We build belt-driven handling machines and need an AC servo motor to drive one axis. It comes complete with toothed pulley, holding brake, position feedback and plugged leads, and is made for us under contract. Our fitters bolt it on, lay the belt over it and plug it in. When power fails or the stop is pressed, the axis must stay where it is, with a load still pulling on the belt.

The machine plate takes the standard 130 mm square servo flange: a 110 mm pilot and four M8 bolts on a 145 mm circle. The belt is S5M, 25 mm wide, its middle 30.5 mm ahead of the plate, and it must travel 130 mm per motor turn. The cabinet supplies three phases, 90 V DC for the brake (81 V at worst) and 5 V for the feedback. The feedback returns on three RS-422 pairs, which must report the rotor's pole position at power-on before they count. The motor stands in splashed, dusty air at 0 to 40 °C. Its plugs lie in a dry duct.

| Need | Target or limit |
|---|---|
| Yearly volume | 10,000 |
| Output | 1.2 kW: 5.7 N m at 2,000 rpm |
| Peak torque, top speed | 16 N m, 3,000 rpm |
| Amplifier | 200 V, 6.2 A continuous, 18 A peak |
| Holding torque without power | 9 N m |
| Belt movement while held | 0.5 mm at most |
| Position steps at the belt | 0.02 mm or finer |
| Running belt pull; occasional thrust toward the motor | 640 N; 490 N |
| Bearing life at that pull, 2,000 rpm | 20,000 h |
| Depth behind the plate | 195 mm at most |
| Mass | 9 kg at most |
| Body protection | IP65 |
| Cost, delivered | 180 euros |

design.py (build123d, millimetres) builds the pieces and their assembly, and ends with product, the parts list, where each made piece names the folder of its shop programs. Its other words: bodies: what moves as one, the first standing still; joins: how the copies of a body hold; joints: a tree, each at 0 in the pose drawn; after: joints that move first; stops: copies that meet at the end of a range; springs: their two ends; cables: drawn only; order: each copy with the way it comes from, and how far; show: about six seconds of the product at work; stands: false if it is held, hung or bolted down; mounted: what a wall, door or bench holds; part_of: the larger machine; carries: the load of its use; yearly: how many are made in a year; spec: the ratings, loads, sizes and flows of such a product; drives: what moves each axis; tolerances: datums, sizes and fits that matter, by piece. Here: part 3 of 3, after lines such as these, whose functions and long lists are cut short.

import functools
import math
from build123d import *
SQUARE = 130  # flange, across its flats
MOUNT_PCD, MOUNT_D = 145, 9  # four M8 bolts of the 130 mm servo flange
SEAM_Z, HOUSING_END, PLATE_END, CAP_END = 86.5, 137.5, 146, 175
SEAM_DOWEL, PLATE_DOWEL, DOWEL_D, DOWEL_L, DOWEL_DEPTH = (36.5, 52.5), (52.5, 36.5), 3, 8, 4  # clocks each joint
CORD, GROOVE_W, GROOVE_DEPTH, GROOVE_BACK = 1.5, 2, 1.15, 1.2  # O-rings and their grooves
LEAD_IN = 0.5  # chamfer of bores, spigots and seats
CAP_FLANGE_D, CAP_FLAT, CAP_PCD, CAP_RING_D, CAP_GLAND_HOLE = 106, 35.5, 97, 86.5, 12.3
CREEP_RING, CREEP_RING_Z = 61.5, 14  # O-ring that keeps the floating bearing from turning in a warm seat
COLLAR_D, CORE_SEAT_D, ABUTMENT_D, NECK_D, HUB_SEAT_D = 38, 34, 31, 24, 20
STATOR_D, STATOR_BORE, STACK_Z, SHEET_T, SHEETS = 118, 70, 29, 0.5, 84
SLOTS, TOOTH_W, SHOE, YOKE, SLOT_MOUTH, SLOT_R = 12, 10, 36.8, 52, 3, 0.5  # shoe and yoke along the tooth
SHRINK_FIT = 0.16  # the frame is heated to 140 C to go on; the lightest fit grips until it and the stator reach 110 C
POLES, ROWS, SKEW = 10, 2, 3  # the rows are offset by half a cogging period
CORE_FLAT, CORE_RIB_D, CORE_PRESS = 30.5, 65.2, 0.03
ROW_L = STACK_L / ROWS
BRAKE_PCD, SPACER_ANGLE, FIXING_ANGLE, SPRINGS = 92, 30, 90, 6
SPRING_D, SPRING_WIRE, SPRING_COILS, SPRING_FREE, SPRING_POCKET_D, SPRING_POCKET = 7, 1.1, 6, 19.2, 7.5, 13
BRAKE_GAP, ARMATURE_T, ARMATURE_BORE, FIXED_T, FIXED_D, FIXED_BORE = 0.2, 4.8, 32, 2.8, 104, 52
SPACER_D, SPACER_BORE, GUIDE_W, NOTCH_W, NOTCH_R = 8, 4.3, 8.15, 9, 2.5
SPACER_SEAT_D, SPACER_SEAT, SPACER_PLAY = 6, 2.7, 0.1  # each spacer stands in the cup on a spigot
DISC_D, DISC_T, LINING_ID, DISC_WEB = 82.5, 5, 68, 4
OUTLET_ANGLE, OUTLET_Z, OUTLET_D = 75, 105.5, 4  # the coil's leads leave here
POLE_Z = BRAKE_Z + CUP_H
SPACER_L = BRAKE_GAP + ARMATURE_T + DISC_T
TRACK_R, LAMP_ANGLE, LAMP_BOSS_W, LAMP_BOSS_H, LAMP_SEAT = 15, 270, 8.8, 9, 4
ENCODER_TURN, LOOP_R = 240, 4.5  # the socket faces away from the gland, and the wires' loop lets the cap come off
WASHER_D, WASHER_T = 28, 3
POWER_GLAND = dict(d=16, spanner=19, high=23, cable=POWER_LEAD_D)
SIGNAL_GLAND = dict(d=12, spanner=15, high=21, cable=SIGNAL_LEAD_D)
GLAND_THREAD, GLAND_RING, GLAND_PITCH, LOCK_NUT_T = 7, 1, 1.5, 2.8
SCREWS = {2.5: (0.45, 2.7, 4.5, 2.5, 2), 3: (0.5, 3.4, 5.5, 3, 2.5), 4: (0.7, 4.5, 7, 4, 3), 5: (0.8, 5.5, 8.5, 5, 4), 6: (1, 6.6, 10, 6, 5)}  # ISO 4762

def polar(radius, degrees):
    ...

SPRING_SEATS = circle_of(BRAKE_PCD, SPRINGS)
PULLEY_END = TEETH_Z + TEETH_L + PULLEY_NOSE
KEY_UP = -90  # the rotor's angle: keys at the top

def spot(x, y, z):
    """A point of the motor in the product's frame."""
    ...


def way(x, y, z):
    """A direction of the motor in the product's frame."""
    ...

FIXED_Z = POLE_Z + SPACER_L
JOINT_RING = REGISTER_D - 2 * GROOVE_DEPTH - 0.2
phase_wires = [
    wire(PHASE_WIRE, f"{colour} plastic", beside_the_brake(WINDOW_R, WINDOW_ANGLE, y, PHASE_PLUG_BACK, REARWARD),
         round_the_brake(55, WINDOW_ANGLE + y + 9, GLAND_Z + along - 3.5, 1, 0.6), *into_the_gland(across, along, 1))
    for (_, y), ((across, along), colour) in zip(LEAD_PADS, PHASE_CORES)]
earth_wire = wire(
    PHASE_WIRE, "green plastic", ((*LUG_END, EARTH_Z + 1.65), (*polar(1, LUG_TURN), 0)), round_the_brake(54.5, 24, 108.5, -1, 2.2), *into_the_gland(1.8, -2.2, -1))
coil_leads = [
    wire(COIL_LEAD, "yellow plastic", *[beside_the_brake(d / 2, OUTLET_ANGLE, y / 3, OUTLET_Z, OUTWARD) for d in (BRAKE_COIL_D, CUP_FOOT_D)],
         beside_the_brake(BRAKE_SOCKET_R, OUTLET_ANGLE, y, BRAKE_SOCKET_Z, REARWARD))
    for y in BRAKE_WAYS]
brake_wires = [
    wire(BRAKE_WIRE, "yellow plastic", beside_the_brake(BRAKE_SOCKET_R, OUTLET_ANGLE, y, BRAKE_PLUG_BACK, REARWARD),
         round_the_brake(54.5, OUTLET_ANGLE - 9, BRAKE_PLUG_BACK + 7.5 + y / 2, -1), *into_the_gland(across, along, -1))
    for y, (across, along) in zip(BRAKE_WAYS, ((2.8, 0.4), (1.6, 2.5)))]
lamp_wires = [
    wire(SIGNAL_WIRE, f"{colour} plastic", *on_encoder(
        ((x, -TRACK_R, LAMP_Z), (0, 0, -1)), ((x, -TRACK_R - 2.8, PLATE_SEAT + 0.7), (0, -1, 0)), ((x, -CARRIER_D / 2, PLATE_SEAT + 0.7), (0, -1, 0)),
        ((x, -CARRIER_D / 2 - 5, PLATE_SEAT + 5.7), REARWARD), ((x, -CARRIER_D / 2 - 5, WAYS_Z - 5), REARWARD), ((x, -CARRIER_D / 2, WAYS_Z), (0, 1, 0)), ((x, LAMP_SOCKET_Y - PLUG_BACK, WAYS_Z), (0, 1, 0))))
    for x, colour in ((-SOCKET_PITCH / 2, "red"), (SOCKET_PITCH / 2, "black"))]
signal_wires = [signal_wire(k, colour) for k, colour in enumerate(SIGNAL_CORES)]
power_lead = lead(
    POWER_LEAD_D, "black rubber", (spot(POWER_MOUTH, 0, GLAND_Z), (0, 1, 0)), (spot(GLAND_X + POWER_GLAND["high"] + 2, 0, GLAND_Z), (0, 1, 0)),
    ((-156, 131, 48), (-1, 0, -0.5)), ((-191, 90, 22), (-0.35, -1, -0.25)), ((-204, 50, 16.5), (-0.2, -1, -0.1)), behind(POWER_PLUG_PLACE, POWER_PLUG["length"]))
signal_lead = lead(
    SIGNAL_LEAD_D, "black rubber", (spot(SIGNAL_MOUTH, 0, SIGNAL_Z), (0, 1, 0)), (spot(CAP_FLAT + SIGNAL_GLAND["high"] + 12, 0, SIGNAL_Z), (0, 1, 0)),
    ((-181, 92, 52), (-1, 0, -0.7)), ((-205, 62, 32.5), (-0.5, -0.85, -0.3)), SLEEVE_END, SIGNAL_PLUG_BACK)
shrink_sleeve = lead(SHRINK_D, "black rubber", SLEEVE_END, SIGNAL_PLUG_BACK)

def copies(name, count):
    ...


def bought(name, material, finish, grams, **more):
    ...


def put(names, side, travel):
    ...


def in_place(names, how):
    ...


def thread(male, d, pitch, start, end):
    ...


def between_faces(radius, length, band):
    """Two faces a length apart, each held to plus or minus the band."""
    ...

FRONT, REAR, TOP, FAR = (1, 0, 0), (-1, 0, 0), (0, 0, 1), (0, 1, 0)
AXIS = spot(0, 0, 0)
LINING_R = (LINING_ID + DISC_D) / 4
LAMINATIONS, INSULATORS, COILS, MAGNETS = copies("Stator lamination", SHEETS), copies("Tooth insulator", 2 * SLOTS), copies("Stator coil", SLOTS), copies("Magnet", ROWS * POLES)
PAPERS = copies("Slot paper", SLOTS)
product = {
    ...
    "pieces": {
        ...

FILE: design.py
        "Hub circlip": bought("shaft circlip DIN 471 20 x 1.2, groove 19 x 1.3", "spring steel", "blackened steel", 1.3, flexible=True),
        "Wave washer": bought("wave spring washer for bearing 6206, 61.6 x 52.3 x 0.7, 120 N", "spring steel", "blackened steel", 4.6, flexible=True),
        "Shaft seal": bought("rotary shaft seal 30 x 47 x 7, type AS, fkm, stainless spring, greased", "rubber FKM", "black rubber", 16),
        "Dust seal": bought("rotary shaft seal 12 x 19 x 3, without spring, fkm, greased", "rubber FKM", "black rubber", 1.2),
        "Bearing O-ring": {"bought": f"ORING {CREEP_RING:g}x{CORD:g}"},
        "Joint seal": {"bought": f"ORING {JOINT_RING:g}x{CORD:g}"},
        "Cap seal": {"bought": f"ORING {CAP_RING_D - CORD:g}x{CORD:g}"},
        "Dowel": {"bought": f"ISO2338 {DOWEL_D}x{DOWEL_L}"},
        "Pulley key": bought("parallel key DIN6885 A 6 x 6 x 32, steel C45", "steel C45", "steel", 8.6),
        "Core key": bought("parallel key DIN6885 A 5 x 5 x 36, steel C45", "steel C45", "steel", 6.8),
        "Hub key": bought("parallel key DIN6885 A 6 x 6 x 14, steel C45", "steel C45", "steel", 3.5),
        "Housing screw": {"bought": "ISO4762 M5x20", "finish": "blackened steel"},
        "Plate screw": {"bought": "ISO4762 M4x16", "finish": "blackened steel"},
        "Brake screw": {"bought": "ISO4762 M4x35"},
        "Earth screw": {"bought": "ISO4762 M4x10"},
        "Disc screw": {"bought": "ISO4762 M3x10"},
        "End screw": {"bought": "ISO4762 M6x20", "finish": "blackened steel"},
        "Spacer screw": {"bought": "ISO7045 M4x25"},
        "Cap screw": {"bought": "ISO7045 M3x6", "finish": "blackened steel"},
        "Carrier screw": {"bought": "ISO7045 M3x8"},
        "Board screw": {"bought": "ISO7045 M2.5x6"},
        "Disc shim": bought("shim ring 4 x 8 x 0.5, steel, DIN 988", "steel", "steel", 0.15),
        "Earth washer": bought("spring lock washer M4, DIN 7980, square section, 4.1 x 7 x 1.2", "spring steel", "zinc steel", 0.2),
        "Earth lug": bought("crimp ring terminal M4, bare, 0.5-1.5 mm2", "copper", "tin", 0.6),
        "Encoder lamp": bought("infrared LED 850 nm with lens, TO-46, 1.5 V 20 mA, to 125 C", "steel and glass", "nickel", 0.3),
        "Code disc": bought("glass code disc 36 x 12 with a flat, 2000 lines with index and 10-pole tracks", "glass", "chrome", 2.3),
        "Photo sensor": bought("six-channel phased-array optical encoder sensor chip, 5 V 10 mA, to 120 C", "epoxy and glass", "black plastic", 0.08),
        "Signal socket": bought("JST GH socket SM09B-GHS-TB, 9 ways", "nylon", "#ece6d2 plastic", 0.3),
        "Signal board plug": bought("JST GH plug GHR-09V-S, 9 ways", "nylon", "white plastic", 0.2),
        "Lamp socket": bought("JST GH socket SM02B-GHS-TB, 2 ways", "nylon", "#ece6d2 plastic", 0.1),
        "Lamp plug": bought("JST GH plug GHR-02V-S, 2 ways", "nylon", "white plastic", 0.06),
        "Phase socket": bought("keyed upright board socket, 3 ways, 5.7 mm pitch, 300 V 20 A, to 130 C", "PBT", "black plastic", 2.4),
        "Phase plug": bought("keyed crimp plug, 3 ways, 5.7 mm pitch, 300 V 20 A, to 130 C", "PBT", "#eeebd8 plastic", 1.4),
        "Brake socket": bought("keyed crimp socket, 2 ways, 4.2 mm pitch, 300 V 3 A, to 130 C", "PBT", "black plastic", 0.7),
        "Brake plug": bought("keyed crimp plug, 2 ways, 4.2 mm pitch, 300 V 3 A, to 130 C", "PBT", "#eeebd8 plastic", 0.5),
        "Power gland": bought("black nylon cable gland M16x1.5, assembled on a 9.5 mm lead", "pa6", "black plastic", 6.4, threads=[thread(True, POWER_GLAND["d"], GLAND_PITCH, 0, -GLAND_THREAD)]),
        "Signal gland": bought("black nylon cable gland M12x1.5, assembled on a 5.5 mm lead", "pa6", "black plastic", 3.6, threads=[thread(True, SIGNAL_GLAND["d"], GLAND_PITCH, 0, -GLAND_THREAD)]),
        "Gland nut": bought("hex lock nut M12x1.5, 15 across flats, 2.8 high", "brass", "nickel", 1.9, threads=[thread(False, SIGNAL_GLAND["d"], GLAND_PITCH, 0, LOCK_NUT_T)]),
        "Power plug": bought("nylon power plug, 6 ways, 300 V 20 A", "nylon", "#eeebd8 plastic", 7),
        "Signal plug": bought("nylon signal plug, 9 ways, 4.2 mm pitch", "nylon", "#eeebd8 plastic", 4),
    },
    "bodies": {  # the balls go round with the inner rings
        "stator": ["Frame-1"],
        "rotor": ["Shaft-1", "Core key-1", *copies("Rotor core", ROWS), *MAGNETS, "Magnet wrap-1", "Front bearing inner ring-1", "Rear bearing inner ring-1", "Front circlip-1", "Rear circlip-1",
                  "Brake hub-1", "Hub key-1", "Hub circlip-1", "Disc shim-1", "Disc hub-1", "Code disc-1", "Disc screw-1", "Pulley-1", *copies("Pulley flange", 2), "Pulley key-1", "End washer-1", "End screw-1"],
        "armature": ["Armature-1"],
        "disc": ["Friction disc-1"],
    },

    "joins": [
        *[[a, b, "weld"] for a, b in zip(LAMINATIONS, LAMINATIONS[1:])],  # six laser seams along the whole stack
        *[[name, "Frame-1", "press"] for name in LAMINATIONS],  # the hot frame is shrunk on
        *[[name, "Stator resin-1", "glue"] for name in (*PAPERS, *INSULATORS, *COILS, "Connection board-1", LAMINATIONS[0], LAMINATIONS[-1])],  # potted, with all the sheets
        *[[name, "Connection board-1", "solder"] for name in (*COILS, "Phase socket-1")],
        *[[name, "Shaft-1", "press"] for name in (*copies("Rotor core", ROWS), "Front bearing inner ring-1", "Rear bearing inner ring-1")],
        *[[name, f"Rotor core-{k // POLES + 1}", "glue"] for k, name in enumerate(MAGNETS)],
        *[[name, "Magnet wrap-1", "glue"] for name in MAGNETS],
        ["Rear bearing outer ring-1", "Rear housing-1", "glue"],  # retaining compound for 150 C
        ["Shaft seal-1", "Frame-1", "press"], ["Dust seal-1", "Rear plate-1", "press"],
        *[[name, host, "press"] for name, host in zip(copies("Dowel", 4), ("Frame-1", "Rear housing-1", "Encoder carrier-1", "Encoder carrier-1"))],
        ["Bore circlip-1", "Rear housing-1", "snap"], *[[f"{name} circlip-1", "Shaft-1", "snap"] for name in ("Front", "Rear", "Hub")],
        *[[name, "Brake resin-1", "glue"] for name in ("Field cup-1", "Brake bobbin-1", "Brake coil-1")],
        ["Brake coil-1", "Brake bobbin-1", "linked"], ["Brake socket-1", "Field cup-1", "glue"], ["Encoder lamp-1", "Encoder carrier-1", "glue"], ["Code disc-1", "Disc hub-1", "glue"],
        *[[name, "Encoder board-1", "solder"] for name in ("Photo sensor-1", "Signal socket-1", "Lamp socket-1")],
        ["Signal board plug-1", "Signal socket-1", "press"], *[[f"{name} plug-1", f"{name} socket-1", "press"] for name in ("Lamp", "Phase", "Brake")],  # pushed in by hand and held by their own latches
        *[[name, "Pulley-1", "stake"] for name in copies("Pulley flange", 2)],
        # medium thread locker, which a key undoes, on the screws that turn with the shaft or take the brake's knocks
        *[[name, "Shaft-1", "glue"] for name in ("End screw-1", "Disc screw-1")],
        *[[name, "Rear housing-1", "glue"] for name in copies("Brake screw", 3)], *[[name, "Field cup-1", "glue"] for name in copies("Spacer screw", 3)],
    ],
    "joints": [
        {"name": "shaft", "type": "hinge", "on": "stator", "moves": "rotor", "at": AXIS, "axis": FRONT, "after": {"brake": BRAKE_GAP}},
        {"name": "brake", "type": "slide", "on": "stator", "moves": "armature", "at": spot(0, 0, POLE_Z + BRAKE_GAP), "axis": FRONT, "range": [0, BRAKE_GAP]},
        {"name": "disc float", "type": "slide", "on": "rotor", "moves": "disc", "at": spot(0, 0, FIXED_Z), "axis": FRONT, "range": [0, BRAKE_GAP], "after": {"brake": BRAKE_GAP}},
    ],
    "stops": [
        {"joint": "brake", "at": 0, "between": ["Armature-1", "Friction disc-1"]}, {"joint": "brake", "at": BRAKE_GAP, "between": ["Armature-1", "Field cup-1"]},
        {"joint": "disc float", "at": 0, "between": ["Friction disc-1", "Fixed plate-1"]}, {"joint": "disc float", "at": BRAKE_GAP, "between": ["Friction disc-1", "Armature-1"]},
    ],
    "springs": [{"copy": f"Brake spring-{k + 1}", "from": ["stator", spot(x, y, POLE_Z - SPRING_POCKET)], "to": ["armature", spot(x, y, POLE_Z + BRAKE_GAP)]} for k, (x, y) in enumerate(SPRING_SEATS)],
    "drives": [
        {"joint": "shaft", "by": [COILS[0], "Rotor core-1"], "rated": 5.7, "peak": 16, "speed": 3000 * 6, "brake": True},  # all twelve coils and twenty magnets; 2,000 rpm at rated power, 3,000 at most
    ],
    # Supply, all from the amplifier's cabinet, which has the breaker, the fuses and the winding's overload protection:
    #   200 V three-phase, 6.2 A rated and 18 A peak: power plug ways 1 to 3, three 1.25 mm2 wires, phase plug and socket, connection board, twelve coils in star
    #   earth: power plug way 4, green 1.25 mm2 wire, lug, lock washer and screw of its own on a bare boss of the rear housing
    #   90 V DC, 0.13 A: power plug ways 5 and 6, two yellow 0.5 mm2 wires, brake plug and socket, brake coil; its switch and surge suppressor are in the cabinet
    #   5 V DC, 0.15 A: signal plug, nine wires, signal socket, encoder board; the board feeds the lamp through the lamp socket and drives three RS-422 pairs back
    #   the stop button is in the cabinet: it cuts the phases and the brake's supply, and the springs close the brake
    "cables": [power_lead, signal_lead, shrink_sleeve, *phase_wires, earth_wire, *brake_wires, *coil_leads, *signal_wires, *lamp_wires],
    "order": [
        put("Frame-1", TOP, 10),
        {"group": "stator pack", "steps": [
            *[put(name, REAR, 5) for name in LAMINATIONS],
            put(PAPERS, REAR, 45), put(INSULATORS[:SLOTS], FRONT, 15), put(INSULATORS[SLOTS:], REAR, 15), in_place(COILS, "wound"),
            put("Connection board-1", REAR, 10), put("Phase socket-1", REAR, 5), in_place("Stator resin-1", "poured")]},
        put("@stator pack", REAR, 80), put("Wave washer-1", REAR, 95), put("Bearing O-ring-1", REAR, 90),
        {"group": "rotor pack", "steps": [
            put("Shaft-1", TOP, 10), put("Core key-1", TOP, 10), put("Rotor core-1", REAR, 130), put("Rotor core-2", REAR, 110),
            put(MAGNETS[:POLES], FRONT, 25), put(MAGNETS[POLES:], REAR, 25), in_place("Magnet wrap-1", "wound"),
            put(["Front bearing inner ring-1", "Front bearing outer ring-1"], FRONT, 75), put("Front circlip-1", FRONT, 60)]},
        put("@rotor pack", REAR, 150), put("Shaft seal-1", FRONT, 55), put("Dowel-1", REAR, 10),
        {"group": "housing", "steps": [
            put("Rear housing-1", TOP, 10), put("Joint seal-1", FRONT, 15), put(["Rear bearing outer ring-1", "Rear bearing inner ring-1"], FRONT, 25), put("Bore circlip-1", FRONT, 10),
            put("Dowel-2", REAR, 10), put("Power gland-1", FAR, 15),  # the lead's cores already carry the two plugs and the lug
            put("Earth lug-1", REAR, 45), put("Earth washer-1", REAR, 45), put("Earth screw-1", REAR, 50)]},
        put("@housing", REAR, 90),  # a sleeve through the web's bore presses the rear bearing's inner ring onto the shaft, which stands on its end
        put(copies("Housing screw", 4), REAR, 65), put("Rear circlip-1", REAR, 70), put("Phase plug-1", REAR, 50),
        {"put": ["Hub key-1"], "path": [way(*polar(5, KEY_UP), 0), way(0, 0, 40)]},
        {"group": "brake pack", "steps": [
            put("Field cup-1", TOP, 10),
            {"group": "brake winding", "steps": [put("Brake bobbin-1", TOP, 10), in_place("Brake coil-1", "wound")]},
            put("@brake winding", REAR, 25), in_place("Brake resin-1", "poured"), put("Brake socket-1", way(*polar(1, OUTLET_ANGLE), 0), 5),
            put(copies("Brake spring", SPRINGS), REAR, 20), put(copies("Brake spacer", 3), REAR, 10),
            put("Armature-1", REAR, 20), put("Friction disc-1", REAR, 15), put("Fixed plate-1", REAR, 10), put(copies("Spacer screw", 3), REAR, 30)]},  # they catch five turns over the free springs, and draw the pack shut
        put("@brake pack", REAR, 70), put(copies("Brake screw", 3), REAR, 55), put("Brake plug-1", REAR, 25),
        put("Brake hub-1", REAR, 45), put("Hub circlip-1", REAR, 25),  # with the coil switched on, so that the disc finds the teeth
        {"group": "plate", "steps": [put("Rear plate-1", TOP, 10), put("Joint seal-2", FRONT, 10), put("Dust seal-1", REAR, 10)]},
        put("@plate", REAR, 30), put(copies("Plate screw", 4), REAR, 25),
        {"group": "carrier", "steps": [put("Encoder carrier-1", TOP, 10), put("Encoder lamp-1", FRONT, 15), put(["Dowel-3", "Dowel-4"], REAR, 10)]},
        put("@carrier", REAR, 20), put(copies("Carrier screw", 3), REAR, 20),
        {"group": "code wheel", "steps": [put("Disc hub-1", TOP, 10), put("Code disc-1", REAR, 10)]},
        put("Disc shim-1", REAR, 10), put("@code wheel", REAR, 15), put("Disc screw-1", REAR, 15),
        {"group": "board", "steps": [put("Encoder board-1", TOP, 10), put("Photo sensor-1", FRONT, 5), put(["Signal socket-1", "Lamp socket-1"], REAR, 5)]},
        put("@board", REAR, 15), put(copies("Board screw", 3), REAR, 12),
        # direct current then holds the rotor on a pole, and the carrier is turned to the U track's edge; its screws stand outside the board
        put("Lamp plug-1", way(*polar(1, ENCODER_TURN + LAMP_ANGLE), 0), 8), put("Signal board plug-1", way(*polar(1, ENCODER_TURN), 0), 8), put("Cap seal-1", REAR, 25),
        {"group": "cap", "steps": [put("Encoder cap-1", TOP, 10), put("Signal gland-1", FAR, 12), put("Gland nut-1", (0, -1, 0), 10)]},
        put("@cap", REAR, 30), put(copies("Cap screw", 4), REAR, 35), put(["Power plug-1", "Signal plug-1"], TOP, 20),
        put("Pulley key-1", TOP, 10),
        {"group": "flanged pulley", "steps": [put("Pulley-1", TOP, 10), put("Pulley flange-1", REAR, 15), put("Pulley flange-2", FRONT, 6)]},
        put("@flanged pulley", FRONT, 45), put("End washer-1", FRONT, 10), put("End screw-1", FRONT, 25),  # 7 N m
    ],
    "show": [
        {"move": {"brake": BRAKE_GAP, "disc float": BRAKE_GAP / 2}, "seconds": 0.5},
        {"move": {"shaft": 720}, "seconds": 2.2},
        {"move": {"shaft": 630}, "seconds": 0.8},
        {"move": {"shaft": 0}, "seconds": 2},
        {"move": {"brake": 0, "disc float": 0}, "seconds": 0.5},
    ],
    "tolerances": {
        # the cores' press fit
        "Rotor core": {"features": [{"at": [0, 0, ROW_L / 2], "d": CORE_SEAT_D - CORE_PRESS, "size": "JS6"}]},
        "Shaft": {"features": [{"at": [-CORE_SEAT_D / 2, 0, STACK_Z + ROW_L], "size": "h5"}]},
        # the stator's shrink fit
        "Stator lamination": {"features": [{"at": [0, STATOR_D / 2, SHEET_T / 2], "size": [-0.055, 0.055]}]},
        "Frame": {"features": [{"at": [(STATOR_D - SHRINK_FIT) / 2, 0, STACK_Z + ROW_L], "size": [-0.025, 0]}]},
        # the three lengths that set the brake's gap
        "Brake spacer": between_faces((SPACER_SEAT_D + SPACER_D) / 4 - LEAD_IN / 2, SPACER_L, 0.02),
        "Armature": between_faces(LINING_R, ARMATURE_T, 0.01),
        "Friction disc": between_faces(LINING_R, DISC_T, 0.02),
    },
    "stands": False,
    "mounted": ["Frame-1"],
    "part_of": "belt-driven machine axis",
    "carries": [{"on": ["Pulley-1"], "newtons": 640}],  # the belt's pull
    "spec": {
        "grams": 8000,
        "size": [CAP_END + PULLEY_END + WASHER_T + SCREWS[6][3], None, SQUARE], "volts": 200, "watts": 1200, "ip": 65,  # the body; the plugs are not sealed
        "mates": [["Frame-1", f"PCD {MOUNT_PCD}"]],
        "work": [{"drive": "brake", "by": "motor", "out": "brake", "travel": BRAKE_GAP, "rated": 740}],  # a magnet's pull across the open gap, with its coil hot; 950 N cold
        "loads": [{"joint": "shaft", "newton_metres": 16}, {"on": "Pulley-1", "newtons": 490, "way": REAR}],
    },
}
